Subject: Joint motor for a small robot arm

Hello,

We build servo motors and amplifiers for robot makers. One of them needs a 200 W AC servo motor for an arm joint, with the wave generator of its strain wave gear already on the shaft. We expect to make 20,000 a year.

The motor bolts to a standard 60 mm face: pilot 50 h7, 3 mm high, and four M5 screws on a 70 mm circle. The gear is size 17, 80:1. Its flexspline takes a bearing of 41.7 x 6.2 mm, centred 18.3 mm ahead of the face. The gear may sit 0.1 mm off the motor's axis, and pushes on the shaft with up to 100 N either way.

Please stay within 105 mm behind the face, 35 mm ahead of it, and 60 mm square. Only the lead outlets may stand out, on one side, to 70 mm from the shaft's axis. Without leads, 1.2 kg is the limit.

We need 4000 rpm, 2.5 N m peak, at least 0.55 N m held at standstill, and IP65. The air reaches 40 °C, and the arm link sheds heat at about 1.5 K/W. Our amplifier runs on 200 to 230 V mains, gives 15 A rms for short peaks, and expects 58 V rms between lines at rated load. With this gear it limits torque to 0.45 N m mean and 0.7 N m peak. The joint needs no holding with the power off.

Position, turns included, must be known at power-up. We supply 5 V, a 6 V battery and an RS-485 pair. Please keep the encoder's error within 2 arcmin of a motor turn, and the wave generator's free play within 15 arcsec at the joint. A 30 N tug on the power lead mustn't reach its joints inside.

This is a mid-priced product: accuracy comes first, but cost counts. We have no cam grinder.

Regards

**Design reasoning**

**1. What the joint asks of the motor**

- At 4000 rpm (419 rad/s), 200 W is 0.48 N m. Standstill asks 0.55 N m and the peak is 2.5 N m.
- Through 80:1, the amplifier's 0.7 N m limit is 56 N m at the joint, before losses. The gear sets that limit, but I size the shaft and coupling for 2.5 N m in case it is set wrongly.
- Thrust is 100 N either way.
- The windings see rectified mains: 1.414 x 230 = 325 V.

**2. Length, and a body with recessed corners**

The flange takes 6 mm, the body 54.5, the rear bracket's rim 1.5 and the encoder cap 32: 94 mm in all. The M5 screws sit 24.7 mm out in both directions, so the body is a cross with rails 40 mm wide, and the screws pass along its corners. That leaves room for a 53 mm stator with 3 mm of wall at the flats.

A die-cast pot would join flange and body, but 1° of draft over 54.5 mm leans 0.95 mm a side, all to be machined off again. I extrude the body in 6063 and bore it, and die-cast only the two short ends in A380. Four M3 x 65 screws tie the three together, outside the seals.

**3. Twelve separate teeth**

A one-piece stator has to be wound through slot openings of about 2 mm, and needs a lane for the needle in every slot. Separate teeth are wound in the open, and neighbouring coils can lie 0.3 mm apart. I take the teeth, and hook them together with round dovetails.

- Each tooth is 54 sheets of 0.5 mm electrical steel, 27 mm long, with 42 turns of 0.6 mm wire. Four coils in series make a phase, connected in star.
- I estimate 0.15 mWb through a tooth, to be tested. Over the stem that is 0.15 mWb / (3.8 x 27 mm) = 1.46 T. In a 3 mm stem it would be 1.85 T, and the steel would saturate.
- Torque at 3 A rms is 1.5 x 4 pole pairs x (4 x 42 x 0.15 mWb) x 4.24 A = 0.64 N m.
- Back EMF at 4000 rpm is 0.0252 Wb x 1,676 rad/s = 42 V peak a phase, or 52 V rms between lines. Voltage drops bring it near 58 V under load.
- A phase has 168 turns of about 77 mm, or 0.8 ohm. At standstill 3 x 3² x 0.8 = 22 W cold, about 28 W hot. The housing then reaches 40 + 28 x 1.5 = 82 °C.

The body is shrunk on with 0.08 mm of interference, of which about 0.04 mm is left at 85 °C. Epoxy fills the winding and carries its heat out. A ring-shaped board joins the 24 coil ends, with 2.5 mm between nets because of the 325 V.

**4. Two rows of magnets against cogging**

Twelve teeth and eight poles cog every 15°. I split the magnets into two rows, 7.5° apart, so that the main ripple cancels. The magnets are N45SH, 2.85 mm thick, bonded between small ribs and wrapped in aramid. The air gap is 0.4 mm.

**5. Thrust goes into the front bearing**

The 6001 is held between shoulders and circlips. Its aluminium seat grows 28 x 10e-6 x 65 = 0.018 mm more than the ring when warm, so I bond the ring in. With 30 N of preload it carries 130 N. Taking twice that as equivalent load, (5,100/260)³ is about 7,500 million turns, or 31,000 h at 4000 rpm. The rear 608 floats against a wave washer, so the shaft can lengthen.

The C45 shaft ends at 9 h6 with a 3 x 3 key. A 7.2 mm bar, which is what fits under the keyway, sees about 34 MPa at 2.5 N m, or 102 if the keyway's notch triples it; C45 yields at about 200 in shear.

**6. A wave generator that finds its own centre**

A plug fixed to the shaft is simpler. But its half axes differ from round by only 0.27 mm, and a gear 0.1 mm off centre would use up over a third of that on one side. So an Oldham insert drives the plug, which can float 0.2 mm.

- At 2.5 N m the insert's rear lugs carry about 119 N each, or at most 19 MPa.
- The lugs have 0.02 mm of play: 0.02/14.8 + 0.02/12 rad = 0.17°, or 8 arcsec at the joint. Inserts are ground and picked by gauge for 0.01 to 0.03 mm; the worst gives 12 arcsec.
- Without a cam grinder, the plug's oval is finish-milled and both axes are gauged to 0.01 mm.

**7. An optical encoder, centred by eye**

A magnet and chip on the shaft's end would be cheaper and shorter, but such sensors are typically a few tenths of a degree out: 12 arcmin or more. I use a 26 mm glass disc with tracks of 255, 256 and 240 lines, which together give the angle at power-up. The battery keeps the turn count.

The disc is pushed true within 0.005 mm under a microscope, then bonded: 0.005/10.9 rad = 1.6 arcmin. The angle to the rotor's poles is measured on the finished motor and stored, so the disc hub needs no key.

**8. Leads and water**

A lip seal runs on the shaft. O-rings close both spigots, a form seal the cap, and a gasket and a squeezed grommet each outlet. No screw hole leads in from outside. The power wires are tied to a finger on the bush that lines their window, and the earth wire takes the longest way, so it is pulled last. The encoder lead loops behind its plug, so the cap can come off.

**9. Making**

- Die-cast, then machined: flange and rear bracket.
- Extruded, then machined: body.
- Stamped: both laminations, balance rings, two washers.
- Turned, with milling where needed: shaft, drive hub, oval plug, encoder base, disc hub.
- Pressed from powder, hardened and ground: Oldham insert.
- Injection-moulded, mostly with 1° of draft or less: tooth insulators in PPS; cap, outlets, bush and emitter holder in PBT.
- NBR: grommets and cap seal moulded, gaskets die-cut.
- Etched in FR4: connection, detector and main boards.
- Bought: bearings, shaft seal, O-rings, circlips, magnets, code disc, lamp, connectors, screws.

**10. Assembly**

1. Line, insulate and wind the teeth; join, pot and solder them to the ring board.
2. Build the rotor on its shaft, and fit it to the flange with the front bearing and seal.
3. Heat the body and drop the stator in. Fit the power lead, solder the phases and tie the wires.
4. Guide the rotor in with a fixture, since the magnets pull hard. Connect the earth and close the rear bracket.
5. Fit encoder base, detector, hub and disc. Centre and bond the disc, then add lamp holder and main board.
6. Plug in the encoder lead and close the cap and outlet.
7. Slide the wave generator over the key and tighten its end screw.

For service, four screws free the cap and one frees the wave generator.

**11. Check against the brief**

| Target | Verdict |
|---|---|
| 60 mm face, pilot, M5 circle | met: 60 mm, pilot 50 h7 x 3, four 5.5 mm holes on 70 mm |
| Bearing 41.7 x 6.2, centred at 18.3 mm | drawn at 15.2 + 6.2/2 = 18.3, but the plug can move back 0.35 mm on its hub; I have to ask whether the gear allows that |
| 105 mm behind, 35 ahead | met: 94 and 31, screw head included |
| 60 mm square; outlets to 70 mm | met: 60 and 62 |
| 1.2 kg | met: 1.08 kg, estimated |
| 200 W, 4000 rpm, 58 V | to be tested; the heat at speed, with iron and seal losses, is still to be worked out |
| 0.55 N m at standstill | 0.64 N m at 3 A by estimate; to be tested with its heating |
| 2.5 N m peak | to be tested; it needs about 13 A, which is the power plug's rating |
| Gear 0.1 mm off axis | met: 0.2 |
| 100 N thrust | to be tested; the front bearing lasts about 31,000 h by estimate, but the shaft can shift 0.1 mm in its circlip's groove until a shim is added there |
| Free play 15 arcsec | met: 12 at worst, as long as the end screw clamps the hub; 0.7 N m / (0.12 x 5.2 mm) = 1.1 kN does that, and an M3 gives about 2 kN |
| Encoder error 2 arcmin | centring takes 1.6, and the other 0.4 is only 0.5% of a line; the whole is to be tested, and may need a stored correction |
| Position and turns at power-up | to be tested, with the change to battery |
| IP65; 30 N tug | to be tested; the bush's finger is the weak point in a tug: 30 N x 2.3 mm bends its 5.6 x 1 mm section to 74 MPa, near the strength of hot PBT-GF30, so it must be thickened first |
| Mid price | not costed; parts and handwork must be priced for 20,000 a year |

**Weak spots still open**

- A milled oval is rougher than a ground one, and may shorten the flexible bearing's life. A life run must show whether the plug has to be ground outside.
- Centring the disc and matching the inserts take skilled hands.
- No temperature sensor is wired out; the amplifier judges the winding by its current over time.
- The encoder lead is held only by its grommet; if it may be tugged, it needs a tie inside the cap.
- The seal's rebate in the cap has a sharp inner corner, which needs a radius, and the flange's outer edges need deburring.
- The tooth insulator's gate mark must stay under 0.2 mm, as the body's bore is 0.3 mm away.

design.py (build123d, millimetres) builds the pieces and their assembly, and ends with product, the parts list, where each made piece names the folder of its shop programs. Its other words: bodies: what moves as one, the first standing still; joins: how the copies of a body hold; joints: a tree, each at 0 in the pose drawn; flexible: thin and springy; cables: drawn only; order: each copy with the way it comes from, and how far; show: about six seconds of the product at work; part_of: the larger machine; in_place: wound, tied or threaded where it sits; yearly: how many are made in a year; spec: the ratings, loads, sizes and flows of such a product; drives: what moves each axis; tolerances: datums, sizes and fits that matter, by piece. Part 1 of 3:

FILE: design.py
"""200 W AC servo motor for a robot joint: 60 mm flange, 12 slots, 8 poles, absolute encoder, and a size 17 wave generator on its shaft.

Motor coordinates: Z along the shaft from the flange face toward the shaft end, Y up toward the outlets. Names that end in _Z are places along it.
"""
import functools
import math

from build123d import *


DRAFT = 1  # on outer faces of castings and mouldings
CORE_DRAFT = 3  # where metal shrinks onto the die
LEAD_IN = 0.3
SLIP = 0.03  # play of a spigot, on its diameter
ROOT_R = 0.5  # in the inside corners of castings and mouldings
CLEAR = {2.5: 2.9, 3: 3.4}  # clearance hole of each screw
BOARD_HOLE = {2: 2.2, 2.5: 2.7}
PITCH = {2: 0.4, 2.5: 0.45, 3: 0.5}
PAN_HEAD = {2: (4, 1.6), 2.5: (5, 2.1), 3: (5.6, 2.4)}  # ISO 7045
SOCKET_HEAD, SOCKET_KEY = (5.5, 3), 2.5  # ISO 4762 M3

# Front flange: the 60 mm servo mounting face, pilot 50 h7 and four M5 on a 70 mm circle
FLANGE, FLANGE_T, FLANGE_R = 60, 6, 4
PILOT_D, PILOT_H, PILOT_CHAMFER = 50, 3, 0.5
MOUNT_CIRCLE, MOUNT_HOLE = 70, 5.5
SPIGOT_H, SPIGOT_WALL = 3, 2.5
POCKET_Z, RIBS, RIB_T = -1.5, 6, 2  # cored from behind
SEAL_D, SEAL_W, SEAL_Z, SEAL_GRIP, WEB_D = 22, 4, -1, 0.2, 20  # lip seal and the shoulder behind it
FRONT_BEARING, FRONT_BEARING_Z = (12, 17.1, 28, 8), -10.5  # 6001: bore, inner ring, outside, width
BORE_GROOVE_D, BORE_GROOVE_W, BORE_CLIP_T, BORE_CLIP = 29.4, 1.3, 1.2, (4.8, 2.9, 2, 5.4)  # DIN 472 28 x 1.2 with its lug, band, hole and gap
FRONT_BOSS_D, FRONT_BOSS_Z = 34, -13.4
BOND_GAP = 0.02  # for the retaining compound round the front bearing
TIE_X, TIE_Y, TIE_L, TIE_SINK_D, TIE_SINK, TIE_TAP = 16.5, 25.3, 65, 6, 3.2, 10  # four M3 tie screws; they enter 7.7 into blind holes, outside every seal

# Body
BODY, BODY_L, RAIL, RAIL_R, NOTCH_R = 59, 54.5, 40, 2, 4.5
FRONT_BORE, STATOR_D, SHRINK_FIT = 52, 53, 0.08
CORD, GLAND_W, GLAND_H = 1, 1.2, 0.8  # O-ring cord and the rebate that it lies in; the cap's seal is as wide
WINDOW, WINDOW_R = 9.6, 2  # for the power lead's bush
CAP_SCREW_X, CAP_SCREW_Y = 26.2, 16
CAP_SCREW_L, CAP_TAP, COVER_TAP = 10, 5, 3.8  # the power cover takes the same screws; all their holes are blind
BRACKET_Z = -FLANGE_T - BODY_L

# Rear bracket
RIM_T = 1.5
BRACKET_T, RECESS, LAND_PLAY, LIP_ROOM_D, LIP_ROOM_H = 7, 3.5, 0.2, 45.4, 1.3
EAR_H, EAR_X, EAR_Y, EAR_R = 13, 13.5, 22.3, 2.5  # the land's corners stand higher, and hold the tie screws' threads
REAR_BEARING, REAR_BEARING_Z = (8, 12.5, 22, 7), -60  # 608
BALL_SHARE = 0.57  # of a bearing's section
REAR_FLOAT, REAR_BOSS_D, REAR_BOSS_H, SHAFT_HOLE = 0.02, 27.5, 8, 9
CREEP_Z, CREEP_W = -56.5, 1.3  # an O-ring in the seat centres the floating ring and keeps it from creeping
CREEP_D = REAR_BEARING[2] + 2 * GLAND_H
WAVE_OD, WAVE_ID, WAVE_T, WAVE_H = 21.6, 17.8, 0.3, 1.2  # wave washer, 2.06 high when free
SHIM_BORE, SHIM_T = 16, 0.3  # DIN 988; it keeps the wave washer out of the aluminium
EARTH_X, EARTH_BOSS_H, EARTH_TURN, SCREW_BOSS_D, SCREW_BOSS_H = -18.5, 2.5, -72, 6.5, 1.5
TAG_RING, TAG_HOLE, TAG_T, TAG_WIDE, TAG_BARREL, TAG_REACH, EARTH_SCREW_L = 5.7, 3.2, 0.75, 2.8, (3.3, 4.8), 9, 6  # crimp ring terminal M3
LOCK_BORE, LOCK_D, LOCK_T, LOCK_SPLIT = 3.6, 6.2, 0.8, 0.25  # DIN 127 B M3, pressed flat

# Stator: twelve laminated teeth
TEETH, LAM_T, LAMS, STACK_Z = 12, 0.5, 54, -18
STACK = LAM_T * LAMS
STATOR_BORE, STEM, YOKE_X, SHOE_X, TIP_X, SHOE_W = 31, 3.8, 23.6, 16.5, 15.9, 6
TONGUE_AT, TONGUE_R, TONGUE_OUT, TONGUE_PLAY = 25.5, 0.45, 0.25, 0.02  # a round dovetail hooks each tooth to the next
PEG_X, PEG_HOLE, PEG_D, PEG_H = 25, 1, 0.95, 1.2  # the stacking hole, which then takes the insulator's peg
LINER_T, CUFF = 0.25, 0.7  # slot paper, and how far it stands out of the stack
END_T, END_R, CHEEK_H, INNER_CHEEK_X, OUTER_CHEEK_R, COIL_GAP = 1.2, 0.5, 4.3, 15.75, 25.7, 0.3  # tooth insulator
WIRE_D, TURNS, COIL_BUILD = 0.6, 42, 3  # five layers: 48% of the slot is copper, and a phase has 0.77 ohm
LEAD_X, LEAD_Y, LEAD_OUT = 21, 3.1, 0.8  # the coil's ends
COIL_IN, COIL_OUT = SHOE_X + LINER_T, YOKE_X - LINER_T
RESIN_PLAY = 0.1  # of the potting in the body
RING_OD, RING_ID, RING_T, RING_HOLE, RING_FLAT = 51, 27, 1, 1, 24  # connection board; its flat faces the window, and clocks the stator in the body
RING_Z = STACK_Z - STACK - CHEEK_H
PHASE_TEETH, PHASE_R, PHASE_TURN, PHASE_HOLE = {"U": 6, "V": 1, "W": 5}, 22.8, 11, 1.2  # the first tooth of each phase; its wire lands beside that coil's start, clear of the body and of the next phase

# Rotor: two rows of eight surface magnets
POLES, SKEW, CORE_D, CORE_BORE = 8, 7.5, 24, 12
MAGNET_H, MAGNET_EDGE, MAGNET_ARC, MAGNET_L, WRAP_T = 2.85, 1.1, 40, 13.3, 0.25
SPACER_W, SPACER_H = 0.8, 0.6  # ribs between the magnets
INDEX_CIRCLE, INDEX_HOLE, INDEX_TURN = 17.6, 2, 2 * 360 / POLES - SKEW  # pins through one pair of holes in the first pack and the other pair in the second set the skew
BALANCE_T, BALANCE_CIRCLE, BALANCE_HOLE = 2, 20.8, 2.2
ROTOR_D = CORE_D + 2 * MAGNET_H

# Shaft: end 9 h6 x 25 with a DIN 6885 key
END_D, END_Z, SHOULDER_Z = 9, 25, 3.5
LIP_TRACK_D, SEAT_Z, RAMP = 11.95, -0.4, 0.5  # the seal's track keeps within 12 h11 (DIN 3760) and under the bearing's seat, so that the bearing passes it clear
COLLAR_D, KNURL_D, NECK_D, TAIL_D, TAIL_Z, TAIL_END_Z = 15, 12.06, 11, 6, -60.5, -71.5
RELIEF_W, RELIEF = 1, 0.2  # run-out for the grinding wheel
SHAFT_GROOVE_D, SHAFT_GROOVE_W, SHAFT_CLIP_T, SHAFT_CLIP = 11.5, 1.1, 1, (3.3, 1.8, 1.7)  # DIN 471 12 x 1 with its lug, band and hole
KEY_W, KEY_L, KEY_Z, KEY_T1, KEY_T2 = 3, 16, 14, 1.8, 1.4
END_SCREW_L, END_TAP, CENTRE_D = 8, 7, 3.6  # M3 in both ends

# Wave generator for a size 17 strain wave gear
HUB_TURN = 71  # where the slots stand
SLEEVE_D, HUB_D, HUB_T, HUB_END_Z, SLOT_W = 18, 30.5, 3, 28, 5
SLOT_FROM, SLOT_R, WASHER_D, WASHER_T = 10, 1.6, 14, 2
INSERT_D, INSERT_T, LUG_H, LUG_R, FLOAT = 30, 3, 2.5, 1.3, 0.2  # Oldham coupling
LUG_PLAY, FLANK = 0.02, 0.012  # 0.17 deg of free turn in all; a slot's flank is held to FLANK, and ground inserts are picked by gauge for 0.01 to 0.03 of play
POCKET_TO, POCKET_H, PLUG_RIM_D, PLUG_RIM_T, PLUG_PRESS = 13.8, 2.8, 32, 0.6, 0.02
FLEX_D, FLEX_W, FLEX_Z = 41.7, 6.2, 15.2  # it enters a size 17 flexspline
FLEX_BORE = 30.3
OVAL, FLEX_RING_T, BALLS, BALL_D = 0.27, 1.2, 23, 4  # half axes differ from round by one module of the 80:1 gear
CAGE_D, CAGE_T, CAGE_OUT = 38, 2, 2.6
RUB_D, RUB_T = 32, 1
HUB_GROOVE_D, HUB_GROOVE_W, HUB_CLIP_T, HUB_CLIP, END_PLAY = 17, 1.3, 1.2, (3.9, 2.4, 2), 0.25  # DIN 471 18 x 1.2
HUB_GROOVE_Z = FLEX_Z - RUB_T - END_PLAY

# Encoder
BASE_D, BASE_T, BASE_BORE = 42, 4, 11.8  # its bore and the disc's hub form a gap seal against dust and grease
BASE_Z = BRACKET_Z - BRACKET_T + RECESS
BASE_SCREW_R, BASE_SCREW_ANGLES, BASE_SCREW_L = 17.5, (120, 240), 8
POST_R, POST_D, POST_ANGLES, POST_SCREW_L = 18.5, 5.4, (60, 180, 300), 16
DETECTOR_R, DETECTOR_X, DETECTOR_W, DETECTOR_T = 20, 7.5, 26, 1
DETECTOR_SCREWS, DETECTOR_SCREW_L = [(11.3, 10.5), (11.3, -10.5)], 4
DOWELS, DOWEL_D, DOWEL_L, DOWEL_HOLE = [(9.4, 7.8), (9.4, -7.8)], 2, 4, 2.05  # they place the sensor under the tracks
HOLLOW_X, HOLLOW_W, HOLLOW_SLOT, HOLLOW_H, HOLLOW_R = 7, 11.8, 3.4, 2, 1.6  # in the base, under all the copper on the detector board's underside
SENSOR_H, OPTICAL_GAP = 0.9, 0.5
DISC_D, DISC_BORE, DISC_T = 26, 11.6, 1  # the disc that goes with the iC-PN2656 sensor
TRACK_R, TRACK_PITCH, TRACK_W, MARK_DEPTH, MARKS = 10.9, 1.1, 0.9, 0.05, (255, 256, 240)  # vernier, master and segment track
CENTRING_R, CENTRING_W, CENTRING_PLAY = 8.5, 0.1, 0.3  # the ring that the disc is centred by, and its room to move on the hub
DISC_Z = BASE_Z - BASE_T - DETECTOR_T - SENSOR_H - OPTICAL_GAP
DISC_HUB_L, DISC_HUB_WEB, DISC_SEAT_D, DISC_SEAT_T = 9, 2, 14, 1
STACKER_X, STACKER_PITCH, STACKER_PIN, STACKER_HOLE, STACKER_W, STACKER_OUT = 16.2, 1.27, 0.4, 0.65, 2.1, 0.8
STACKER_H, STACKER_PIN_L, STACKER_SOCKET_H, STACKER_BORE_L = 5.4, 3, 4.3, 3.3  # the main board plugs on
HOLDER_D, HOLDER_BORE, HOLDER_H, HOLDER_LIP, BRIDGE_W, BRIDGE_T = 44.6, 40.6, 11, 1.5, 4.6, 1.5
LED_D, LED_RIM, LED_CAN_H, LED_H, LED_PITCH, LED_HOLE, SEAT_D, SEAT_H = 4.7, (5.4, 0.4), 4.8, 6.2, 2.54, 0.7, 7.6, 4.5  # TO-46 can with a collimating lens
MAIN_D, MAIN_T = 44, 1.6
MAIN_Z = BASE_Z - BASE_T - HOLDER_H
SOCKET, SOCKET_X, SOCKET_Y, SOCKET_PITCH, CONTACT_H = (13.3, 7, 5.8), -3, -15.5, 1.5, 2.6  # Molex CLIK-Mate 1.5, six ways
LEAD_PLUG, LEAD_PLUG_IN, LOOP_R, LOOP_OUT = (10.4, 8.5, 4), 5.5, 3.9, 9  # the lead leaves downward and loops back, so that the cap can come off
LEAD_PLUG_Y, CONTACT_Z = SOCKET_Y - SOCKET[1] / 2 + LEAD_PLUG_IN, MAIN_Z - MAIN_T - CONTACT_H
PLUG_KEY, LATCH_W, LATCH_T, BARB, CATCH_L = (1, 0.6), 3, 0.4, 0.4, 0.8

# Red cap
CAP_L, CAP_SIDE, CAP_TOP_RAIL, CAP_SIDE_RAIL, CAP_R, LUG_T = 32, 58, 43, 25, 3, 4.5
CAP_WALL, CAP_EDGE_R = 2, 1.2
CAP_Z = BRACKET_Z - RIM_T
PAD_Y = 38
PAD_HOLE, PAD_POCKET, PAD_POCKET_R, PAD_WALL, INSERT_HOLE, INSERT_L = 12, 8, 1.2, 2, 3.5, 4  # the lead's plug passes through the hole

# Encoder outlet
PLATE_W, PLATE_L, PLATE_T, PLATE_R, PLATE_SCREWS = 19, 38, 3, 2.5, (13, 32)
PLATE_Z = CAP_Z - CAP_L + PLATE_W / 2
NOZZLE_D, NOZZLE_BORE, NOZZLE_H = 16.5, 11.5, 21
WELL_D, LEDGE_H, LEDGE_D, LEDGE_T = 12, 8.8, 8, 1.5  # room for the grommet
GROMMET_D, GROMMET_H, GROMMET_CIRCLE, GRIP = 12.8, 6.2, 2.6, 0.85  # as moulded; a hole is GRIP times its wire
GASKET_D, GASKET_BORE, GASKET_T, GASKET_ROOM, GASKET_PLAY = 16, 10, 1.5, 1.15, 0.4

# Power outlet
COVER_Z, COVER_W, COVER_L, COVER_H, COVER_R = -52.3, 16, 32, 7, 4
FOOT_W, FOOT_L, FOOT_H, FOOT_R = 19, 33, 2.8, 3
COVER_SCREWS, DIMPLES, DIMPLE_D = [(-4.2, 12.5), (4.2, -12.5)], [(4, 12), (-4, -12)], 5
DIMPLE_H, CORINGS, CORING = 4, [(-0.4, 12.6), (0.4, -12.6)], (1.6, 3.6)  # cored from below
POWER_PITCH, POWER_D, SIGNAL_D = 5, 1.8, 1.2
WELL, WELL_R, COVER_TOP, NIPPLE_D = (10.6, 15.5), 2, 1.8, 3.4  # room for the grommet
POWER_GROMMET, POWER_GASKET = (11.2, 16.7, 3.4), (13.4, 18.3)  # before they are squeezed
BUSH_PLAY, BUSH_WALL, BUSH_L, BUSH_DEPTH = 0.2, 1, 13.2, 2.9  # the bush lines the window
BUSH_H = COVER_H - COVER_TOP - POWER_GROMMET[2]
FINGER_W, FINGER_SHOULDER, FINGER_L = 3, 6, 9.3  # the wires are tied to its finger, under a shoulder
ANCHOR_BUNDLE, ANCHOR_Z, ANCHOR_TURN = 5.3, -54.8, 30  # round the four wires and the finger

# Leads, in table coordinates: x along the shaft from the flange face, z up
AXIS_HEIGHT = FLANGE / 2
POWER_PLUG, POWER_PLUG_AT, POWER_PLUG_TURN, CONTACT_PITCH = (24, 11.5, 11), (-82, -53.5), 133, 4.2
SIGNAL_PLUG, SIGNAL_PLUG_AT, SIGNAL_PLUG_TURN, SIGNAL_PITCH = (18, 10, 9), (5, -124), -30, 2.5
POWER_WAY = [(-50.5, 5, 80), (-44.5, 10.5, 86.5), (-38, 12, 89), (-31, 10, 89), (-24, 4, 86), (-17, -5.5, 80), (-11, -18, 71), (-7, -33, 60), (-6, -49, 48), (-9.5, -60.5, 38), (-17, -71.5, 28),
             (-27.5, -79, 19), (-38, -80.5, 13), (-49, -76.5, 9), (-64, -66.5, 7)]
SIGNAL_WAY = [(-85, 4, 98.5), (-89, 13, 106), (-93.5, 23, 112), (-94, 32.5, 116), (-91.5, 40.5, 119), (-87, 46.5, 121), (-79, 49.5, 122), (-70.5, 48, 121), (-62.5, 45, 120), (-51.5, 35.5, 118), (-44.5, 27, 116),
              (-39.5, 18.5, 113), (-34.5, 11, 109), (-31.5, 1, 104), (-31.5, -8, 98), (-34.5, -20, 89), (-38, -32.5, 78), (-43.5, -45.5, 65), (-47, -60.5, 50), (-46.5, -74, 38), (-40, -85.5, 26),
              (-29.5, -98.5, 15), (-14, -112, 7)]
OUTLET_SIDES = {"U": (1, -1), "V": (-1, 1), "W": (-1, -1), "earth": (1, 1)}  # each wire's hole in the power cover, along and across
INNER_WAYS = {  # places and directions behind the stator, in motor coordinates; the earth wire goes the long way round, so that it is the last to be pulled
    "U": [((-18.5, 8.4, -55.7), (0.7, 0.7, 0)), ((-6.3, 15.6, -53.3), (1, 0.2, 0))],
    "V": [((17.1, 10.8, -55.7), (-0.8, 0.6, 0)), ((6.3, 15.6, -55.2), (-1, 0.2, 0))],
    "W": [((-11.7, 15.5, -55.7), (1, 0.1, 0)), ((-6.3, 15.6, -55.3), (1, 0, 0.1))],
    "earth": [((-9, -15.5, -55.6), (0.85, -0.5, 0.1)), ((6, -17, -54.5), (0.95, 0.3, 0.1)), ((17, -4, -53.5), (0.2, 1, 0)), ((14, 10, -53.3), (-0.6, 0.8, 0)), ((6.3, 15.6, -53.3), (-1, 0.2, 0))],
}
PAIR_LAY, BUNDLE_LAY, NOZZLE_LEAD = 34, 130, 7.7  # the twist begins so far above the grommet's ledge
TIE_W, TIE_T, TIE_HEAD = 2.5, 1, (5, 4.7, 3.6)
SIGNAL_TIES, POWER_TIE, SIGNAL_BUNDLE, POWER_BUNDLE = (100, 196), 124, 5.4, 4.6  # how far along each lead, and its thickness there
FILM, TAG_WRAP = 0.2, 6
# Tags and labels: the wire or bundle that they go round, width, length, curl and skew
ENCODER_TAG, POWER_TAG, PLUG_TAG, LABEL = (6.2, 10, 5, -0.5, -35), (2.2, 11, 5, 0.6, -35), (2, 7, 23, 1, 38), (2.8, 24, 14, 0.6, 0)
ENCODER_TAG_AT, POWER_TAG_AT, PLUG_TAG_BACK, LABEL_AT = 16, 12, 8, 36  # how far along the lead

MOTOR = Location(Plane((0, 0, AXIS_HEIGHT), x_dir=(0, 1, 0), z_dir=(1, 0, 0)))
UP, DOWN = (Align.CENTER, Align.CENTER, Align.MIN), (Align.CENTER, Align.CENTER, Align.MAX)


def polar(r, angle):
    return r * math.cos(math.radians(angle)), r * math.sin(math.radians(angle))


def four(x, y):
    return [(x, y), (-x, y), (-x, -y), (x, -y)]


def slope(length, angle):
    return length * math.tan(math.radians(angle))


TIES, CAP_SCREWS = four(TIE_X, TIE_Y), four(CAP_SCREW_X, CAP_SCREW_Y)
BASE_SCREWS, POSTS = [polar(BASE_SCREW_R, a) for a in BASE_SCREW_ANGLES], [polar(POST_R, a) for a in POST_ANGLES]
# The sensor's supply, the true and the inverted sine and cosine of its three tracks, and the current that it sets for the emitter
STACKER_NETS = ["VSENSOR", "PS_N", "NS_N", "PS_M", "NS_M", "PS_S", "NS_S", "NC_S", "PC_S", "NC_M", "PC_M", "NC_N", "PC_N", "LED", "GND"]
STACKER_WAYS = len(STACKER_NETS)
STACKER_PINS = [(STACKER_X, ((STACKER_WAYS - 1) / 2 - k) * STACKER_PITCH) for k in range(STACKER_WAYS)]
LED_PINS = [(TRACK_R, side * LED_PITCH / 2) for side in (-1, 1)]
PHASE_PADS = {name: polar(PHASE_R, tooth * 360 / TEETH - PHASE_TURN) for name, tooth in PHASE_TEETH.items()}


def from_behind(points):
    """The same places on a board that faces the rear."""
    return [(-x, y) for x, y in points]


def half_section(*points):
    """A profile of radii and heights, to revolve about Z."""
    return Plane.XZ * Face(Wire.make_polygon(points))


def cross(wide, high, top_rail, side_rail, edge, notch, inset=0):
    """The motor's outline: a square with its four corners recessed for the mounting screws."""
    with BuildSketch() as outline:
        Rectangle(wide - 2 * inset, side_rail - 2 * inset)
        Rectangle(top_rail - 2 * inset, high - 2 * inset)
        fillet(outline.vertices().sort_by_distance((0, 0, 0))[:4], notch + inset)
        fillet([v for v in outline.vertices() if abs(v.X) > wide / 2 - inset - 0.01 or abs(v.Y) > high / 2 - inset - 0.01], max(edge - inset, 1))
    return outline.sketch


def body_outline():
    return cross(BODY, BODY, RAIL, RAIL, RAIL_R, NOTCH_R)


def rim_outline():
    return cross(FLANGE, FLANGE, CAP_TOP_RAIL, RAIL, CAP_R, CAP_R)


def cap_outline(inset=0):
    return cross(CAP_SIDE, FLANGE, CAP_TOP_RAIL, CAP_SIDE_RAIL, CAP_R, CAP_R, inset)


# ---------------------------------------------------------------- housing

def make_front_flange():
    seat, spigot, back = (FRONT_BEARING[2] + BOND_GAP) / 2, (FRONT_BORE - SLIP) / 2, -FLANGE_T - SPIGOT_H
    shoulder, groove = FRONT_BEARING_Z + FRONT_BEARING[3], FRONT_BEARING_Z - BORE_GROOVE_W
    with BuildPart() as flange:
        with BuildSketch(Plane.XY.offset(-FLANGE_T)):
            RectangleRounded(FLANGE, FLANGE, FLANGE_R)
        extrude(amount=FLANGE_T, taper=DRAFT)
        revolve(half_section((0, PILOT_H), (PILOT_D / 2 - PILOT_CHAMFER, PILOT_H), (PILOT_D / 2, PILOT_H - PILOT_CHAMFER), (PILOT_D / 2, -1), (spigot, -1), (spigot, back + LEAD_IN), (spigot - LEAD_IN, back), (0, back)), Axis.Z)
        mouth = spigot - SPIGOT_WALL
        revolve(half_section((0, POCKET_Z), (mouth - slope(POCKET_Z - back, CORE_DRAFT), POCKET_Z), (mouth, back), (0, back)), Axis.Z, mode=Mode.SUBTRACT)
        with BuildSketch(Plane.XY.offset(POCKET_Z)):
            Circle(FRONT_BOSS_D / 2)
        extrude(amount=FRONT_BOSS_Z - POCKET_Z, taper=CORE_DRAFT)
        fillet([e for e in flange.edges().filter_by(GeomType.CIRCLE) if abs(e.arc_center.Z - POCKET_Z) < 0.01], 2 * ROOT_R)
        with BuildSketch(Plane.XY.offset(POCKET_Z)):
            with PolarLocations((seat + spigot) / 2, RIBS):
                Rectangle(spigot - seat - RIB_T, RIB_T + 2 * slope(FLANGE_T + POCKET_Z, CORE_DRAFT))
        extrude(amount=-FLANGE_T - POCKET_Z, taper=CORE_DRAFT)
        flanks = [f for f in flange.faces(Select.LAST) if f.geom_type == GeomType.BSPLINE]
        fillet([e for f in flanks for e in f.edges() if e.center().Z > -FLANGE_T + 0.1], ROOT_R)
        revolve(half_section((0, PILOT_H), (SEAL_D / 2 + LEAD_IN, PILOT_H), (SEAL_D / 2, PILOT_H - 2 * LEAD_IN), (SEAL_D / 2, SEAL_Z), (WEB_D / 2, SEAL_Z), (WEB_D / 2, shoulder), (0, shoulder)), Axis.Z, mode=Mode.SUBTRACT)
        revolve(half_section((0, shoulder), (seat, shoulder), (seat, FRONT_BEARING_Z), (BORE_GROOVE_D / 2, FRONT_BEARING_Z), (BORE_GROOVE_D / 2, groove), (seat, groove),
                             (seat, FRONT_BOSS_Z + LEAD_IN), (seat + LEAD_IN, FRONT_BOSS_Z), (0, FRONT_BOSS_Z)), Axis.Z, mode=Mode.SUBTRACT)
        with PolarLocations(MOUNT_CIRCLE / 2, 4, 45):
            Hole(MOUNT_HOLE / 2)
        with Locations(*TIES):
            CounterBoreHole(CLEAR[3] / 2, TIE_SINK_D / 2, TIE_SINK)
    return flange.part


def make_body():
    front, rear, step = FRONT_BORE / 2, STATOR_D / 2, STACK_Z + FLANGE_T
    outlet = Plane((0, BODY / 2, COVER_Z + FLANGE_T), x_dir=(0, 0, 1), z_dir=(0, 1, 0))
    with BuildPart() as body:
        extrude(body_outline(), -BODY_L)
        revolve(half_section((0, 0), (front + GLAND_W, 0), (front + GLAND_W, -GLAND_H), (front + LEAD_IN, -GLAND_H), (front, -GLAND_H - LEAD_IN), (front, step), (rear, step),
                             (rear, GLAND_H + LEAD_IN - BODY_L), (rear + LEAD_IN, GLAND_H - BODY_L), (rear + GLAND_W, GLAND_H - BODY_L), (rear + GLAND_W, -BODY_L), (0, -BODY_L)), Axis.Z, mode=Mode.SUBTRACT)
        with Locations(*TIES):
            Hole(CLEAR[3] / 2)
        with BuildSketch(Plane.XY.offset(-BODY_L)):
            with Locations(*CAP_SCREWS):
                Circle(3 / 2)
        extrude(amount=CAP_TAP, mode=Mode.SUBTRACT)
        with BuildSketch(outlet):
            RectangleRounded(WINDOW, WINDOW, WINDOW_R)
        extrude(amount=-BODY / 4, mode=Mode.SUBTRACT)
        with BuildSketch(outlet):
            with Locations(*COVER_SCREWS):
                Circle(3 / 2)
        extrude(amount=-COVER_TAP, mode=Mode.SUBTRACT)
    return body.part


def make_rear_bracket():
    spigot, seat, floor = (STATOR_D - SLIP) / 2, (REAR_BEARING[2] + REAR_FLOAT) / 2, REAR_BEARING_Z - WAVE_H - SHIM_T - BRACKET_Z
    with BuildPart() as bracket:
        extrude(rim_outline(), -RIM_T)
        extrude(Plane.XY.offset(-RIM_T) * cap_outline(CAP_WALL + LAND_PLAY), RIM_T - EAR_H, taper=DRAFT)
        extrude(Plane.XY.offset(-EAR_H) * cross(2 * FLANGE, 2 * FLANGE, 2 * EAR_X, 2 * EAR_Y, EAR_R, EAR_R), EAR_H - BRACKET_T, taper=CORE_DRAFT, mode=Mode.SUBTRACT)
        inner = spigot - SPIGOT_WALL
        revolve(half_section((inner - slope(SPIGOT_H, CORE_DRAFT), 0), (spigot, 0), (spigot, SPIGOT_H - LEAD_IN), (spigot - LEAD_IN, SPIGOT_H), (inner, SPIGOT_H)), Axis.Z)
        with BuildSketch():
            Circle(REAR_BOSS_D / 2)
        extrude(amount=REAR_BOSS_H, taper=CORE_DRAFT)
        fillet([e for e in bracket.edges().filter_by(GeomType.CIRCLE) if e.arc_center.length < 0.01 and e.radius < inner], 2 * ROOT_R)
        for places, high in ((BASE_SCREWS, SCREW_BOSS_H), ([(EARTH_X, 0)], EARTH_BOSS_H)):
            with BuildSketch():
                with Locations(*places):
                    Circle(SCREW_BOSS_D / 2)
            extrude(amount=high, taper=2 * CORE_DRAFT)
        bosses = [Vector(place) for place in (*BASE_SCREWS, (EARTH_X, 0))]
        fillet([e for e in bracket.edges() if 0 <= round(e.bounding_box().max.Z, 2) < 2 * ROOT_R and any(abs((e @ 0.5 - boss).length - SCREW_BOSS_D / 2) < 0.1 for boss in bosses)], ROOT_R)
        recess, step = RECESS - BRACKET_T, LIP_ROOM_H - BRACKET_T
        revolve(half_section((0, REAR_BOSS_H), (seat + LEAD_IN, REAR_BOSS_H), (seat, REAR_BOSS_H - LEAD_IN), (seat, floor), (SHAFT_HOLE / 2, floor), (SHAFT_HOLE / 2, recess), (BASE_D / 2, recess),
                             (BASE_D / 2, step + LEAD_IN), (BASE_D / 2 + LEAD_IN, step), (LIP_ROOM_D / 2, step), (LIP_ROOM_D / 2, -BRACKET_T), (0, -BRACKET_T)), Axis.Z, mode=Mode.SUBTRACT)
        with Locations((0, 0, CREEP_Z - BRACKET_Z)):
            Cylinder(CREEP_D / 2, CREEP_W, mode=Mode.SUBTRACT)
        with Locations(*TIES):
            Hole(3 / 2, TIE_TAP)
        with Locations((EARTH_X, 0)):
            Hole(3 / 2)
        with Locations(*BASE_SCREWS):
            Hole(2.5 / 2)
        with Locations(*CAP_SCREWS):
            Hole(CLEAR[3] / 2)
    return bracket.part


def pad_plane(y):
    """On the cap's outlet pad: x along the shaft, z up."""
    return Plane((0, y, PLATE_Z - CAP_Z), x_dir=(0, 0, 1), z_dir=(0, 1, 0))


def cap_room():
    with BuildPart() as room:
        extrude(cap_outline(CAP_WALL), CAP_WALL - CAP_L, taper=DRAFT)
        fillet(room.faces().sort_by(Axis.Z)[0].edges(), ROOT_R)
        extrude(cap_outline(CAP_WALL - GLAND_W), -GASKET_ROOM)
    return room.part


def make_encoder_cap():
    with BuildPart() as cap:
        extrude(cap_outline(), -CAP_L, taper=DRAFT)
        fillet(cap.faces().sort_by(Axis.Z)[0].edges(), CAP_EDGE_R)
        extrude(rim_outline(), -LUG_T, taper=DRAFT)
        foot = FLANGE / 2 - CAP_WALL
        with BuildSketch(pad_plane(foot)):
            RectangleRounded(PLATE_W - 0.1, PLATE_L - 0.1, PLATE_R)
        extrude(amount=PAD_Y - foot, taper=DRAFT / 2)
        add(cap_room(), mode=Mode.SUBTRACT)
        with Locations(*CAP_SCREWS):
            Cone(CLEAR[3] / 2 + slope(LUG_T, DRAFT), CLEAR[3] / 2, LUG_T, align=DOWN, mode=Mode.SUBTRACT)
        with BuildSketch(pad_plane(PAD_Y)) as pockets:  # they keep the pad's walls even
            Rectangle(PLATE_W - 2 * PAD_WALL, PLATE_L - 2 * PAD_WALL)
            Circle(GASKET_D / 2 + 0.1, mode=Mode.SUBTRACT)
            with GridLocations(*PLATE_SCREWS, 2, 2):
                Rectangle(INSERT_HOLE + 1.5 * PAD_WALL, INSERT_HOLE + 1.5 * PAD_WALL, mode=Mode.SUBTRACT)
            fillet(pockets.vertices(), PAD_POCKET_R)
        extrude(amount=-PAD_POCKET, taper=DRAFT, mode=Mode.SUBTRACT)
        with Locations(pad_plane(PAD_Y)):
            Cone(PAD_HOLE / 2, PAD_HOLE / 2 + slope(PAD_HOLE, DRAFT), PAD_HOLE, align=DOWN, mode=Mode.SUBTRACT)
            with GridLocations(*PLATE_SCREWS, 2, 2):
                Hole(INSERT_HOLE / 2, PAD_POCKET)
    return cap.part


def make_cap_seal():
    """It lies round the bracket's land, in the rebate of the cap's mouth."""
    middle = CAP_WALL - (GLAND_W - LAND_PLAY) / 2
    with BuildPart() as seal:
        with BuildSketch():
            add(cap_outline(middle - CORD / 2))
            add(cap_outline(middle + CORD / 2), mode=Mode.SUBTRACT)
        extrude(amount=GASKET_T / 2, both=True)
        fillet(seal.edges().filter_by(Axis.Z, reverse=True), 0.45 * CORD)
    return seal.part


def make_encoder_outlet():
    top, well = PLATE_T + NOZZLE_H, WELL_D / 2
    with BuildPart() as outlet:
        with BuildSketch():
            RectangleRounded(PLATE_W, PLATE_L, PLATE_R)
        extrude(amount=PLATE_T, taper=DRAFT)
        fillet(outlet.faces().sort_by(Axis.Z)[-1].edges(), 0.4)
        with BuildSketch(Plane.XY.offset(PLATE_T)):
            Circle(NOZZLE_D / 2)
        extrude(amount=NOZZLE_H, taper=DRAFT)
        fillet([e for e in outlet.edges().filter_by(GeomType.CIRCLE) if e.is_closed and abs(e.arc_center.Z - PLATE_T) < 0.01], ROOT_R * 0.8)
        recess = GASKET_D / 2 + GASKET_PLAY
        revolve(half_section((0, 0), (recess, 0), (recess, GASKET_ROOM), (well + LEAD_IN, GASKET_ROOM), (well, GASKET_ROOM + 2 * LEAD_IN), (well - slope(GROMMET_H, DRAFT), LEDGE_H), (LEDGE_D / 2, LEDGE_H),
                             (LEDGE_D / 2, LEDGE_H + LEDGE_T), (NOZZLE_BORE / 2 - slope(top - LEDGE_H, DRAFT), LEDGE_H + LEDGE_T), (NOZZLE_BORE / 2, top), (0, top)), Axis.Z, mode=Mode.SUBTRACT)
        fillet(outlet.faces().sort_by(Axis.Z)[-1].edges(), 0.7)
        with GridLocations(*PLATE_SCREWS, 2, 2):
            Hole(CLEAR[2.5] / 2)
    return outlet.part


def make_encoder_gasket():
    with BuildPart() as gasket:
        with BuildSketch():
            Circle(GASKET_D / 2)
            Circle(GASKET_BORE / 2, mode=Mode.SUBTRACT)
        extrude(amount=GASKET_T)
    return gasket.part


def make_encoder_grommet():
    with BuildPart() as grommet:
        Cone(GROMMET_D / 2, GROMMET_D / 2 - slope(GROMMET_H, DRAFT), GROMMET_H, align=UP)
        chamfer(grommet.faces().sort_by(Axis.Z)[-1].edges(), 2 * LEAD_IN)
        with PolarLocations(GROMMET_CIRCLE, 6, 30):
            Hole(round(GRIP * SIGNAL_D, 1) / 2)
    return grommet.part


def make_power_cover():
    with BuildPart() as cover:
        with BuildSketch():
            with Locations(((FOOT_W - COVER_W) / 2, 0)):
                RectangleRounded(FOOT_W, FOOT_L, FOOT_R)
        extrude(amount=FOOT_H, taper=DRAFT)
        fillet(cover.faces().sort_by(Axis.Z)[-1].edges(), 1.2)
        with BuildSketch():
            RectangleRounded(COVER_W - 0.1, COVER_L, COVER_R)
        extrude(amount=COVER_H, taper=DRAFT)
        fillet(cover.faces().sort_by(Axis.Z)[-1].edges(), 0.5)
        with BuildSketch():  # the cover seats on the body, and this recess sets the gasket's squeeze
            RectangleRounded(*[side + 2 * GASKET_PLAY for side in POWER_GASKET], FOOT_R + GASKET_PLAY)
        extrude(amount=GASKET_ROOM, taper=DRAFT, mode=Mode.SUBTRACT)
        with BuildSketch(Plane.XY.offset(GASKET_ROOM)):
            RectangleRounded(*WELL, WELL_R)
        extrude(amount=COVER_H - COVER_TOP - GASKET_ROOM, taper=DRAFT, mode=Mode.SUBTRACT)
        with BuildSketch():
            with Locations(*CORINGS):
                RectangleRounded(*CORING, ROOT_R)
        extrude(amount=COVER_H - COVER_TOP, taper=DRAFT, mode=Mode.SUBTRACT)
        with Locations(*COVER_SCREWS):
            Cone(CLEAR[3] / 2, CLEAR[3] / 2 + slope(COVER_H, DRAFT), COVER_H, align=UP, mode=Mode.SUBTRACT)
        with BuildSketch(Plane.XY.offset(COVER_H)):
            with Locations(*DIMPLES):
                Circle(DIMPLE_D / 2)
        extrude(amount=-DIMPLE_H, taper=2 * DRAFT, mode=Mode.SUBTRACT)
        with GridLocations(POWER_PITCH, POWER_PITCH, 2, 2):
            Hole(NIPPLE_D / 2)
    return cover.part


def make_power_gasket():
    with BuildPart() as gasket:
        with BuildSketch():
            RectangleRounded(*POWER_GASKET, FOOT_R)
            RectangleRounded(WINDOW + BUSH_PLAY, BUSH_L + 2 * BUSH_PLAY, WINDOW_R, mode=Mode.SUBTRACT)
        extrude(amount=GASKET_T)
    return gasket.part


def make_lead_bush():
    """It keeps the power wires off the window's edges. Its flange lies on the body at z = 0, under the grommet, so that the cover takes a pull on the lead."""
    side, radius = WINDOW - BUSH_PLAY, WINDOW_R - BUSH_PLAY / 2
    with BuildPart() as bush:
        with BuildSketch():
            RectangleRounded(side, BUSH_L, radius)
        extrude(amount=BUSH_H)
        with BuildSketch():
            RectangleRounded(side, side, radius)
        extrude(amount=-BUSH_DEPTH)
        with BuildSketch(Plane.XY.offset(-BUSH_DEPTH)):
            RectangleRounded(side - 2 * BUSH_WALL, side - 2 * BUSH_WALL, radius - BUSH_WALL)
        extrude(amount=BUSH_DEPTH + BUSH_H, taper=-DRAFT / 2, mode=Mode.SUBTRACT)
        for wide, depth in ((side - 2 * radius, FINGER_SHOULDER), (FINGER_W, FINGER_L)):
            with BuildSketch(Plane.XY.offset(-BUSH_DEPTH)):
                with Locations(((BUSH_WALL - side) / 2, 0)):
                    Rectangle(BUSH_WALL, wide)
            extrude(amount=BUSH_DEPTH - depth, taper=DRAFT / 2)
    return bush.part


def make_power_grommet():
    wide, long, high = POWER_GROMMET
    with BuildPart() as grommet:
        with BuildSketch():
            RectangleRounded(wide, long, WELL_R + LEAD_IN)
        extrude(amount=high, taper=DRAFT)
        chamfer(grommet.faces().sort_by(Axis.Z)[-1].edges(), 2 * LEAD_IN)
        with GridLocations(POWER_PITCH, POWER_PITCH, 2, 2):  # a nipple round each wire fills the cover's hole
            Cylinder(NIPPLE_D / 2, high + COVER_TOP, align=UP)
            Hole(round(GRIP * POWER_D, 1) / 2)
    return grommet.part


# ---------------------------------------------------------------- stator

def tooth_outline():
    """One of twelve teeth, along X: pole shoe, stem and its share of the yoke, with a dovetail on one edge and its groove in the other."""
    half, outer = 180 / TEETH, (STATOR_D + SHRINK_FIT) / 2
    tip = math.sqrt((STATOR_BORE / 2) ** 2 - (SHOE_W / 2) ** 2)
    side = [(tip, SHOE_W / 2), (TIP_X, SHOE_W / 2), (SHOE_X, STEM / 2), (YOKE_X, STEM / 2), (YOKE_X, slope(YOKE_X, half)), polar(outer, half)]
    with BuildSketch() as tooth:
        with BuildLine():
            Polyline(side)
            Polyline([(x, -y) for x, y in side])
            ThreePointArc(side[0], (STATOR_BORE / 2, 0), (tip, -SHOE_W / 2))
            ThreePointArc(side[-1], (outer, 0), polar(outer, -half))
        make_face()
        with Locations(Vector(TONGUE_AT, TONGUE_OUT).rotate(Axis.Z, half)):
            Circle(TONGUE_R)
        with Locations(Vector(TONGUE_AT, TONGUE_OUT).rotate(Axis.Z, -half)):
            Circle(TONGUE_R + TONGUE_PLAY, mode=Mode.SUBTRACT)
    return tooth.sketch


def make_stator_lamination():
    with BuildPart() as lamination:
        extrude(tooth_outline(), LAM_T)
        with Locations((PEG_X, 0)):
            Hole(PEG_HOLE / 2)
    return lamination.part


def slot_edge(x):
    """How far coil and insulator may reach across, at x along their tooth."""
    return slope(x, 180 / TEETH) - COIL_GAP / 2


def liner_outline():
    """The paper on one flank of a tooth: from the slot's opening over shoe and stem, and along the yoke."""
    with BuildSketch() as outline:
        with BuildLine():
            Polyline((TIP_X, slot_edge(TIP_X)), (TIP_X, SHOE_W / 2), (SHOE_X, STEM / 2), (YOKE_X, STEM / 2), (YOKE_X, slot_edge(COIL_OUT)))
            offset(amount=LINER_T, side=Side.LEFT)
        make_face()
    return outline.sketch


def make_slot_liner():
    with BuildPart() as liner:
        extrude(liner_outline(), STACK / 2, both=True)
        with BuildSketch():  # the cuffs lie along the insulators
            add(liner_outline())
            Rectangle(2 * COIL_IN, STATOR_D, mode=Mode.SUBTRACT)
        extrude(amount=STACK / 2 + CUFF, both=True)
    return liner.part


def cheek_outlines():
    with BuildSketch() as cheeks:
        for near, far, reach in ((INNER_CHEEK_X, COIL_IN, slot_edge(INNER_CHEEK_X)), (YOKE_X, STATOR_D / 2, STEM / 2 + LINER_T + COIL_BUILD)):
            with Locations(((near + far) / 2, 0)):
                Rectangle(far - near, 2 * reach)
        Circle(OUTER_CHEEK_R, mode=Mode.INTERSECT)
    return cheeks.sketch


def make_tooth_insulator():
    """It lies on the end of a tooth at z = 0, between the cuffs of the slot papers."""
    with BuildPart() as insulator:
        with Locations(((COIL_IN + YOKE_X) / 2, 0)):
            Box(YOKE_X - COIL_IN, STEM, END_T, align=UP)
        fillet(insulator.edges().filter_by(Axis.X).group_by(Axis.Z)[-1], END_R)
        extrude(cheek_outlines(), CHEEK_H, dir=(0, 0, 1))
        with Locations((PEG_X, 0)):
            Cone(PEG_D / 2 - 0.05, PEG_D / 2, PEG_H, align=DOWN)
    return insulator.part


@functools.cache
def coil_envelope():
    """The winding's outside: it grows with the slot until it has all its layers. Its two ends run back to the connection board."""
    core = STEM / 2 + LINER_T
    full = (core + COIL_BUILD + COIL_GAP / 2) / slope(1, 180 / TEETH)
    with BuildPart() as envelope:
        for x, build in ((COIL_IN, slot_edge(COIL_IN) - core), (full, COIL_BUILD), (COIL_OUT, COIL_BUILD)):
            with BuildSketch(Plane.YZ.offset(x)):
                RectangleRounded(2 * (core + build), STACK + 2 * (END_T + build), END_R + build)
        loft(ruled=True)
        with BuildSketch():
            with Locations((LEAD_X, LEAD_Y), (LEAD_X, -LEAD_Y)):
                Circle(WIRE_D / 2)
        extrude(amount=-STACK / 2 - CHEEK_H - RING_T - LEAD_OUT)
    return envelope.part


def make_coil():
    with BuildPart() as coil:
        add(coil_envelope())
        with BuildSketch(Plane.YZ.offset(COIL_IN)):
            RectangleRounded(STEM + 2 * LINER_T, STACK + 2 * END_T, END_R)
        extrude(amount=COIL_OUT - COIL_IN, mode=Mode.SUBTRACT)
    return coil.part


def make_potting():
    """Cast under vacuum in a mould of its own, round a mandrel, before the stator goes into the body. The mould's lid places the 24 coil ends, which then stand in the resin like pins."""
    end, slots = STACK / 2 + CHEEK_H, TONGUE_AT - 2 * TONGUE_R
    front, rear = (FRONT_BORE - RESIN_PLAY) / 2, (STATOR_D - RESIN_PLAY) / 2
    with BuildPart() as tooth:
        extrude(tooth_outline(), STACK / 2, both=True)
        with Locations(Rot(0, 0, 0), Rot(180, 0, 0)):
            add(make_slot_liner())
        add(coil_envelope())
        extrude(cheek_outlines(), end, both=True)
        with Locations(((COIL_OUT + YOKE_X) / 2, 0)):
            Box(LINER_T, STEM, STACK + 2 * END_T)
    with BuildPart() as potting:
        revolve(half_section((STATOR_BORE / 2, end), (front, end), (front, STACK / 2), (slots, STACK / 2), (slots, -STACK / 2), (rear, -STACK / 2), (rear, -end), (STATOR_BORE / 2, -end)), Axis.Z)
        with PolarLocations(0, TEETH):
            add(tooth.part, mode=Mode.SUBTRACT)
    return potting.part


def coil_pads():
    """Start and end of each coil, in motor coordinates."""
    return [[tuple(Vector(LEAD_X, side * LEAD_Y).rotate(Axis.Z, k * 360 / TEETH))[:2] for side in (-1, 1)] for k in range(TEETH)]


def ring_outline():
    with BuildSketch() as outline:
        Circle(RING_OD / 2)
        Circle(RING_ID / 2, mode=Mode.SUBTRACT)
        with Locations((0, RING_FLAT)):
            Rectangle(RING_OD, RING_OD, align=(Align.CENTER, Align.MIN), mode=Mode.SUBTRACT)
    return outline.sketch


def make_connection_board():
    with BuildPart() as board:
        extrude(ring_outline(), RING_T)
        with Locations(*[pad for pair in coil_pads() for pad in pair]):
            Hole(RING_HOLE / 2)
        with Locations(*from_behind(PHASE_PADS.values())):
            Hole(PHASE_HOLE / 2)
    return board.part


# ---------------------------------------------------------------- rotor

def shaft_steps():
    """Diameter, front and rear end of each step."""
    core, bearing = STACK_Z + BALANCE_T, REAR_BEARING_Z + REAR_BEARING[3]
    neck = STACK_Z - STACK - BALANCE_T
    return [(END_D, END_Z, SHOULDER_Z), (LIP_TRACK_D, SHOULDER_Z, SEAT_Z + RAMP), (FRONT_BEARING[0], SEAT_Z, FRONT_BEARING_Z), (COLLAR_D, FRONT_BEARING_Z, core), (KNURL_D, core, neck),
            (NECK_D, neck, bearing), (REAR_BEARING[0], bearing, TAIL_Z), (TAIL_D, TAIL_Z, TAIL_END_Z)]


def shaft_grooves():
    """Root diameter, front and rear wall of the circlip groove and of the reliefs at the shoulders."""
    end, _, front, _, core, _, rear, _ = shaft_steps()
    clip = FRONT_BEARING_Z + FRONT_BEARING[3]
    return [(end[0] - 2 * RELIEF, end[2] + RELIEF_W, end[2]), (SHAFT_GROOVE_D, clip + SHAFT_GROOVE_W, clip), (front[0] - 2 * RELIEF, front[2] + RELIEF_W, front[2]),
            (CORE_BORE - 2 * RELIEF, core[1], core[1] - RELIEF_W), (rear[0] - 2 * RELIEF, rear[1], rear[1] - RELIEF_W)]


def make_shaft():
    steps = shaft_steps()
    with BuildPart() as shaft:
        revolve(half_section((0, END_Z), *[(d / 2, z) for d, front, rear in steps for z in (front, rear)], (0, TAIL_END_Z)), Axis.Z)
        corners = [(d / 2, front) for d, front, _ in (*steps[:2], steps[3])] + [(d / 2, rear) for d, _, rear in steps[3:]]
        chamfer([e for e in shaft.edges().filter_by(GeomType.CIRCLE) if any(abs(e.radius - r) + abs(e.arc_center.Z - z) < 0.01 for r, z in corners)], LEAD_IN)
        for d, front, rear in shaft_grooves():
            revolve(half_section((d / 2, front), (COLLAR_D, front), (COLLAR_D, rear), (d / 2, rear)), Axis.Z, mode=Mode.SUBTRACT)
        with BuildSketch(Plane((END_D / 2 - KEY_T1, 0, KEY_Z), x_dir=(0, 0, 1), z_dir=(1, 0, 0))):
            SlotOverall(KEY_L, KEY_W)
        extrude(amount=KEY_W, mode=Mode.SUBTRACT)
        with Locations((0, 0, END_Z), (0, 0, TAIL_END_Z)):
            Hole(3 / 2, END_TAP)
        with Locations((0, 0, END_Z), Location((0, 0, TAIL_END_Z), (180, 0, 0))):
            CounterSinkHole(1, CENTRE_D / 2, END_TAP, 60)
    return shaft.part

def make_rotor_lamination():
    with BuildPart() as lamination:
        with BuildSketch():
            Circle(CORE_D / 2)
            with PolarLocations(CORE_D / 2, POLES, 180 / POLES):
                RectangleRounded(2 * SPACER_H, SPACER_W, 0.25)
            Circle(CORE_BORE / 2, mode=Mode.SUBTRACT)
        extrude(amount=LAM_T)
        for turn in (0, INDEX_TURN):
            with PolarLocations(INDEX_CIRCLE / 2, 2, turn):
                Hole(INDEX_HOLE / 2)
    return lamination.part


def make_balance_ring():
    with BuildPart() as ring:
        with BuildSketch():
            Circle(ROTOR_D / 2)
            Circle(CORE_BORE / 2, mode=Mode.SUBTRACT)
        extrude(amount=BALANCE_T)
        with PolarLocations(BALANCE_CIRCLE / 2, POLES):
            Hole(BALANCE_HOLE / 2)
    return ring.part


def make_magnet():
    root, edge, half = CORE_D / 2, CORE_D / 2 + MAGNET_EDGE, MAGNET_ARC / 2
    with BuildPart() as magnet:
        with BuildSketch():
            with BuildLine():
                ThreePointArc(polar(root, -half), (root, 0), polar(root, half))
                Line(polar(root, half), polar(edge, half))
                ThreePointArc(polar(edge, half), (root + MAGNET_H, 0), polar(edge, -half))
                Line(polar(edge, -half), polar(root, -half))
            make_face()
        extrude(amount=MAGNET_L / 2, both=True)
    return magnet.part


def make_tube(bore, outside, length):
    with BuildPart() as tube:
        Cylinder(outside / 2, length, align=UP)
        Hole(bore / 2)
    return tube.part


def make_magnet_wrap():
    return make_tube(ROTOR_D, ROTOR_D + 2 * WRAP_T, STACK + 2 * BALANCE_T)


# ---------------------------------------------------------------- wave generator

def make_drive_hub():
    """Its end face is z = 0."""
    sleeve, bore, foot, groove = SLEEVE_D / 2, (END_D + 0.01) / 2, SHOULDER_Z - HUB_END_Z, HUB_GROOVE_Z - HUB_END_Z
    with BuildPart() as hub:
        revolve(half_section((WASHER_D / 2 + 0.1, 0), (HUB_D / 2 - LEAD_IN, 0), (HUB_D / 2, -LEAD_IN), (HUB_D / 2, -HUB_T), (sleeve, -HUB_T), (sleeve, groove), (HUB_GROOVE_D / 2, groove),
                             (HUB_GROOVE_D / 2, groove - HUB_GROOVE_W), (sleeve, groove - HUB_GROOVE_W), (sleeve, foot + LEAD_IN), (sleeve - LEAD_IN, foot), (bore + LEAD_IN, foot), (bore, foot + LEAD_IN),
                             (bore, -WASHER_T), (WASHER_D / 2 + 0.1, -WASHER_T)), Axis.Z)
        with BuildSketch():
            with PolarLocations(SLOT_FROM + HUB_D / 4, 2):
                RectangleRounded(HUB_D / 2, SLOT_W, SLOT_R)
        extrude(amount=-HUB_T, mode=Mode.SUBTRACT)
        with BuildSketch():
            Rectangle(END_D / 2 + KEY_T2, KEY_W, align=(Align.MIN, Align.CENTER))
        extrude(amount=foot, mode=Mode.SUBTRACT)
    return hub.part


def lug_outlines(stock=0):
    """The lugs that go into the hub's slots, and those that go into the plug's pockets. stock: left on each flank for grinding."""
    wide = SLOT_W - LUG_PLAY + 2 * stock
    with BuildSketch() as front:
        with PolarLocations(SLOT_FROM + 3 * FLOAT + INSERT_D / 4, 2):
            RectangleRounded(INSERT_D / 2, wide, LUG_R)
        Circle(INSERT_D / 2, mode=Mode.INTERSECT)
    with BuildSketch() as rear:
        RectangleRounded(wide, 2 * (POCKET_TO - 2.5 * FLOAT), LUG_R)
        Circle(SLEEVE_D / 2 + 2 * FLOAT, mode=Mode.SUBTRACT)
    return front.sketch, rear.sketch


def make_oldham_insert():
    front, rear = lug_outlines()
    with BuildPart() as insert:
        Cylinder(INSERT_D / 2, INSERT_T, align=UP)
        Hole(SLEEVE_D / 2 + 2 * FLOAT)
        extrude(Plane.XY.offset(INSERT_T) * front, LUG_H)
        extrude(rear, -LUG_H)
    return insert.part


def oval(d):
    """Half axes along X and Y of a ring of diameter d on the plug."""
    return d / 2 - OVAL, d / 2 + OVAL


def make_oval_plug():
    with BuildPart() as plug:
        with BuildSketch():  # both axes are gauged to 0.01; a cam grinder would finish it, and here a finishing cutter does
            Ellipse(*oval(FLEX_BORE + PLUG_PRESS))
        extrude(amount=FLEX_W)
        chamfer(plug.faces().sort_by(Axis.Z)[0].edges(), LEAD_IN)
        with Locations((0, 0, FLEX_W)):
            Cylinder(PLUG_RIM_D / 2, PLUG_RIM_T, align=UP)
        Hole(SLEEVE_D / 2 + FLOAT)
        with BuildSketch(Plane.XY.offset(FLEX_W + PLUG_RIM_T)):
            RectangleRounded(SLOT_W, 2 * POCKET_TO, SLOT_R)
        extrude(amount=-POCKET_H, mode=Mode.SUBTRACT)
    return plug.part


def ball_places():
    across, along = oval((FLEX_BORE + FLEX_D) / 2)
    return [(polar(across, a)[0], polar(along, a)[1], FLEX_W / 2) for a in (k * 360 / BALLS for k in range(BALLS))]


def make_flexible_ring(bore, outside):
    """A ring of the flexible bearing as the plug bends it, with its raceway."""
    across, along = oval((FLEX_BORE + FLEX_D) / 2)
    with BuildPart() as ring:
        with BuildSketch():
            Ellipse(*oval(outside))
            Ellipse(*oval(bore), mode=Mode.SUBTRACT)
        extrude(amount=FLEX_W)
        rims = ring.edges().filter_by(GeomType.ELLIPSE).sort_by(SortBy.LENGTH)
        chamfer(rims[-2:] if outside == FLEX_D else rims[:2], LEAD_IN)
        with BuildSketch(Plane.YZ):
            with Locations((along, FLEX_W / 2)):
                Circle((BALL_D + SLIP) / 2)
        sweep(path=Edge.make_ellipse(across, along, Plane.XY.offset(FLEX_W / 2)), is_frenet=True, mode=Mode.SUBTRACT)
    return ring.part


def make_ball():
    with BuildPart() as ball:
        Sphere(BALL_D / 2)
    return ball.part


def make_ball_cage():
    with BuildPart() as cage:
        with BuildSketch(Plane.XY.offset(FLEX_W / 2 - 1)):
            Circle(CAGE_D / 2)
            Circle(CAGE_D / 2 - CAGE_T, mode=Mode.SUBTRACT)
        extrude(amount=FLEX_W / 2 + 1 + CAGE_OUT)
        with Locations(*[Plane(place, z_dir=(place[0], place[1], 0)) for place in ball_places()]):
            Cylinder(BALL_D / 2 + 0.03, 2 * CAGE_T, mode=Mode.SUBTRACT)
    return cage.part


def make_rub_washer():
    return make_tube(SLEEVE_D + 2 * FLOAT, RUB_D, RUB_T)


def make_end_washer():
    return make_tube(CLEAR[3], WASHER_D, WASHER_T)


# ---------------------------------------------------------------- encoder

def hollow_outline():
    with BuildSketch() as outline:
        with Locations((STACKER_X, 0)):
            SlotCenterToCenter((STACKER_WAYS - 1) * STACKER_PITCH, HOLLOW_SLOT, rotation=90)
        with Locations((HOLLOW_X, 0)):
            RectangleRounded(STACKER_X + HOLLOW_R - HOLLOW_X, HOLLOW_W, HOLLOW_R, align=(Align.MIN, Align.CENTER))
    return outline.sketch


def make_encoder_base():
    """Only bare laminate lies on it: the encoder's circuit stands 1 mm clear of the motor's frame."""
    with BuildPart() as base:
        Cylinder((BASE_D - SLIP) / 2, BASE_T, align=DOWN)
        chamfer(base.edges().filter_by(GeomType.CIRCLE), LEAD_IN)
        Hole(BASE_BORE / 2)
        extrude(Plane.XY.offset(-BASE_T) * hollow_outline(), HOLLOW_H, mode=Mode.SUBTRACT)
        for places, d in ((BASE_SCREWS, CLEAR[2.5]), (POSTS, 2.5), (DETECTOR_SCREWS, 2), (DOWELS, DOWEL_D)):
            with Locations(*places):
                Hole(d / 2)
    return base.part


def make_disc_hub():
    """The disc's seat is z = 0. The screw draws the bore's floor on to the shaft's end at any angle: the angle to the rotor's poles is measured on the finished motor, and stored in the encoder."""
    body, bore, floor = (DISC_BORE - CENTRING_PLAY) / 2, (TAIL_D + 0.01) / 2, TAIL_END_Z - DISC_Z
    rear = floor - DISC_HUB_WEB
    front = rear + DISC_HUB_L
    with BuildPart() as hub:
        revolve(half_section((CLEAR[3] / 2, rear), (body - LEAD_IN, rear), (body, rear + LEAD_IN), (body, 0), (DISC_SEAT_D / 2, 0), (DISC_SEAT_D / 2, DISC_SEAT_T), (body, DISC_SEAT_T), (body, front - LEAD_IN),
                             (body - LEAD_IN, front), (bore + LEAD_IN, front), (bore, front - LEAD_IN), (bore, floor), (CLEAR[3] / 2, floor)), Axis.Z)
    return hub.part


def make_code_disc():
    with BuildPart() as disc:
        Cylinder(DISC_D / 2, DISC_T, align=DOWN)
        Hole(DISC_BORE / 2)
        with BuildSketch():  # the chrome of the centring ring and of the three tracks is drawn as grooves
            Circle(CENTRING_R + CENTRING_W / 2)
            Circle(CENTRING_R - CENTRING_W / 2, mode=Mode.SUBTRACT)
        extrude(amount=-MARK_DEPTH, mode=Mode.SUBTRACT)
        for k, marks in enumerate(MARKS):
            r = TRACK_R + (k - 1) * TRACK_PITCH
            with PolarLocations(r, marks):
                Box(TRACK_W, math.pi * r / marks, MARK_DEPTH, align=DOWN, mode=Mode.SUBTRACT)
    return disc.part


def make_emitter_holder():
    """It stands on the encoder base at z = 0 and carries the main board behind."""
    outer, inner, lean = HOLDER_D / 2, HOLDER_BORE / 2, slope(HOLDER_H, DRAFT)
    with BuildPart() as holder:
        revolve(half_section((inner - lean, -HOLDER_H), (outer + lean, -HOLDER_H), (outer - slope(HOLDER_LIP, DRAFT), HOLDER_LIP), (BASE_D / 2 + 0.17, HOLDER_LIP), (BASE_D / 2 + 0.12, 0), (inner, 0)), Axis.Z)
        with BuildSketch(Plane.XY.offset(-HOLDER_H)):
            with Locations(*POSTS):
                Circle(POST_D / 2 + lean)
        extrude(amount=HOLDER_H, taper=DRAFT)
        with Locations((POSTS[0][0], 0, -HOLDER_H)):  # a bridge from post to post carries the emitter's seat
            Box(BRIDGE_W, 2 * POSTS[0][1], BRIDGE_T, align=UP)
        with Locations((TRACK_R, 0, -HOLDER_H)):
            Cone(SEAT_D / 2, SEAT_D / 2 - slope(SEAT_H, DRAFT), SEAT_H, align=UP)
            Cylinder(LED_RIM[0] / 2 + 0.15, LED_RIM[1] + 0.2, align=UP, mode=Mode.SUBTRACT)
            Cone(LED_D / 2 + 0.15, LED_D / 2 + 0.1, SEAT_H, align=UP, mode=Mode.SUBTRACT)
        with Locations(*POSTS):
            Cone(CLEAR[2.5] / 2 + lean, CLEAR[2.5] / 2, HOLDER_H, align=DOWN, mode=Mode.SUBTRACT)
    return holder.part


def detector_outline():
    with BuildSketch() as outline:
        Circle(DETECTOR_R)
        with Locations((-DETECTOR_X, 0)):
            Rectangle(DETECTOR_R, DETECTOR_W, align=(Align.MAX, Align.CENTER), mode=Mode.INTERSECT)
    return outline.sketch


def make_detector_board():
    with BuildPart() as board:
        extrude(detector_outline(), DETECTOR_T)
        for places, d in ((DETECTOR_SCREWS, BOARD_HOLE[2]), (DOWELS, DOWEL_HOLE), (STACKER_PINS, STACKER_HOLE)):
            with Locations(*from_behind(places)):
                Hole(d / 2)
    return board.part


def make_main_board():
    with BuildPart() as board:
        Cylinder(MAIN_D / 2, MAIN_T, align=UP)
        for places, d in ((POSTS, BOARD_HOLE[2.5]), (STACKER_PINS, STACKER_HOLE), (LED_PINS, LED_HOLE)):
            with Locations(*from_behind(places)):
                Hole(d / 2)
    return board.part


def make_stacker_pins():
    with BuildPart() as pins:
        with BuildSketch(Plane.XY.offset(DETECTOR_T + STACKER_OUT)):
            with GridLocations(0, STACKER_PITCH, 1, STACKER_WAYS):
                Rectangle(STACKER_PIN, STACKER_PIN)
        extrude(amount=-DETECTOR_T - STACKER_OUT - STACKER_H - STACKER_PIN_L)
    return pins.part
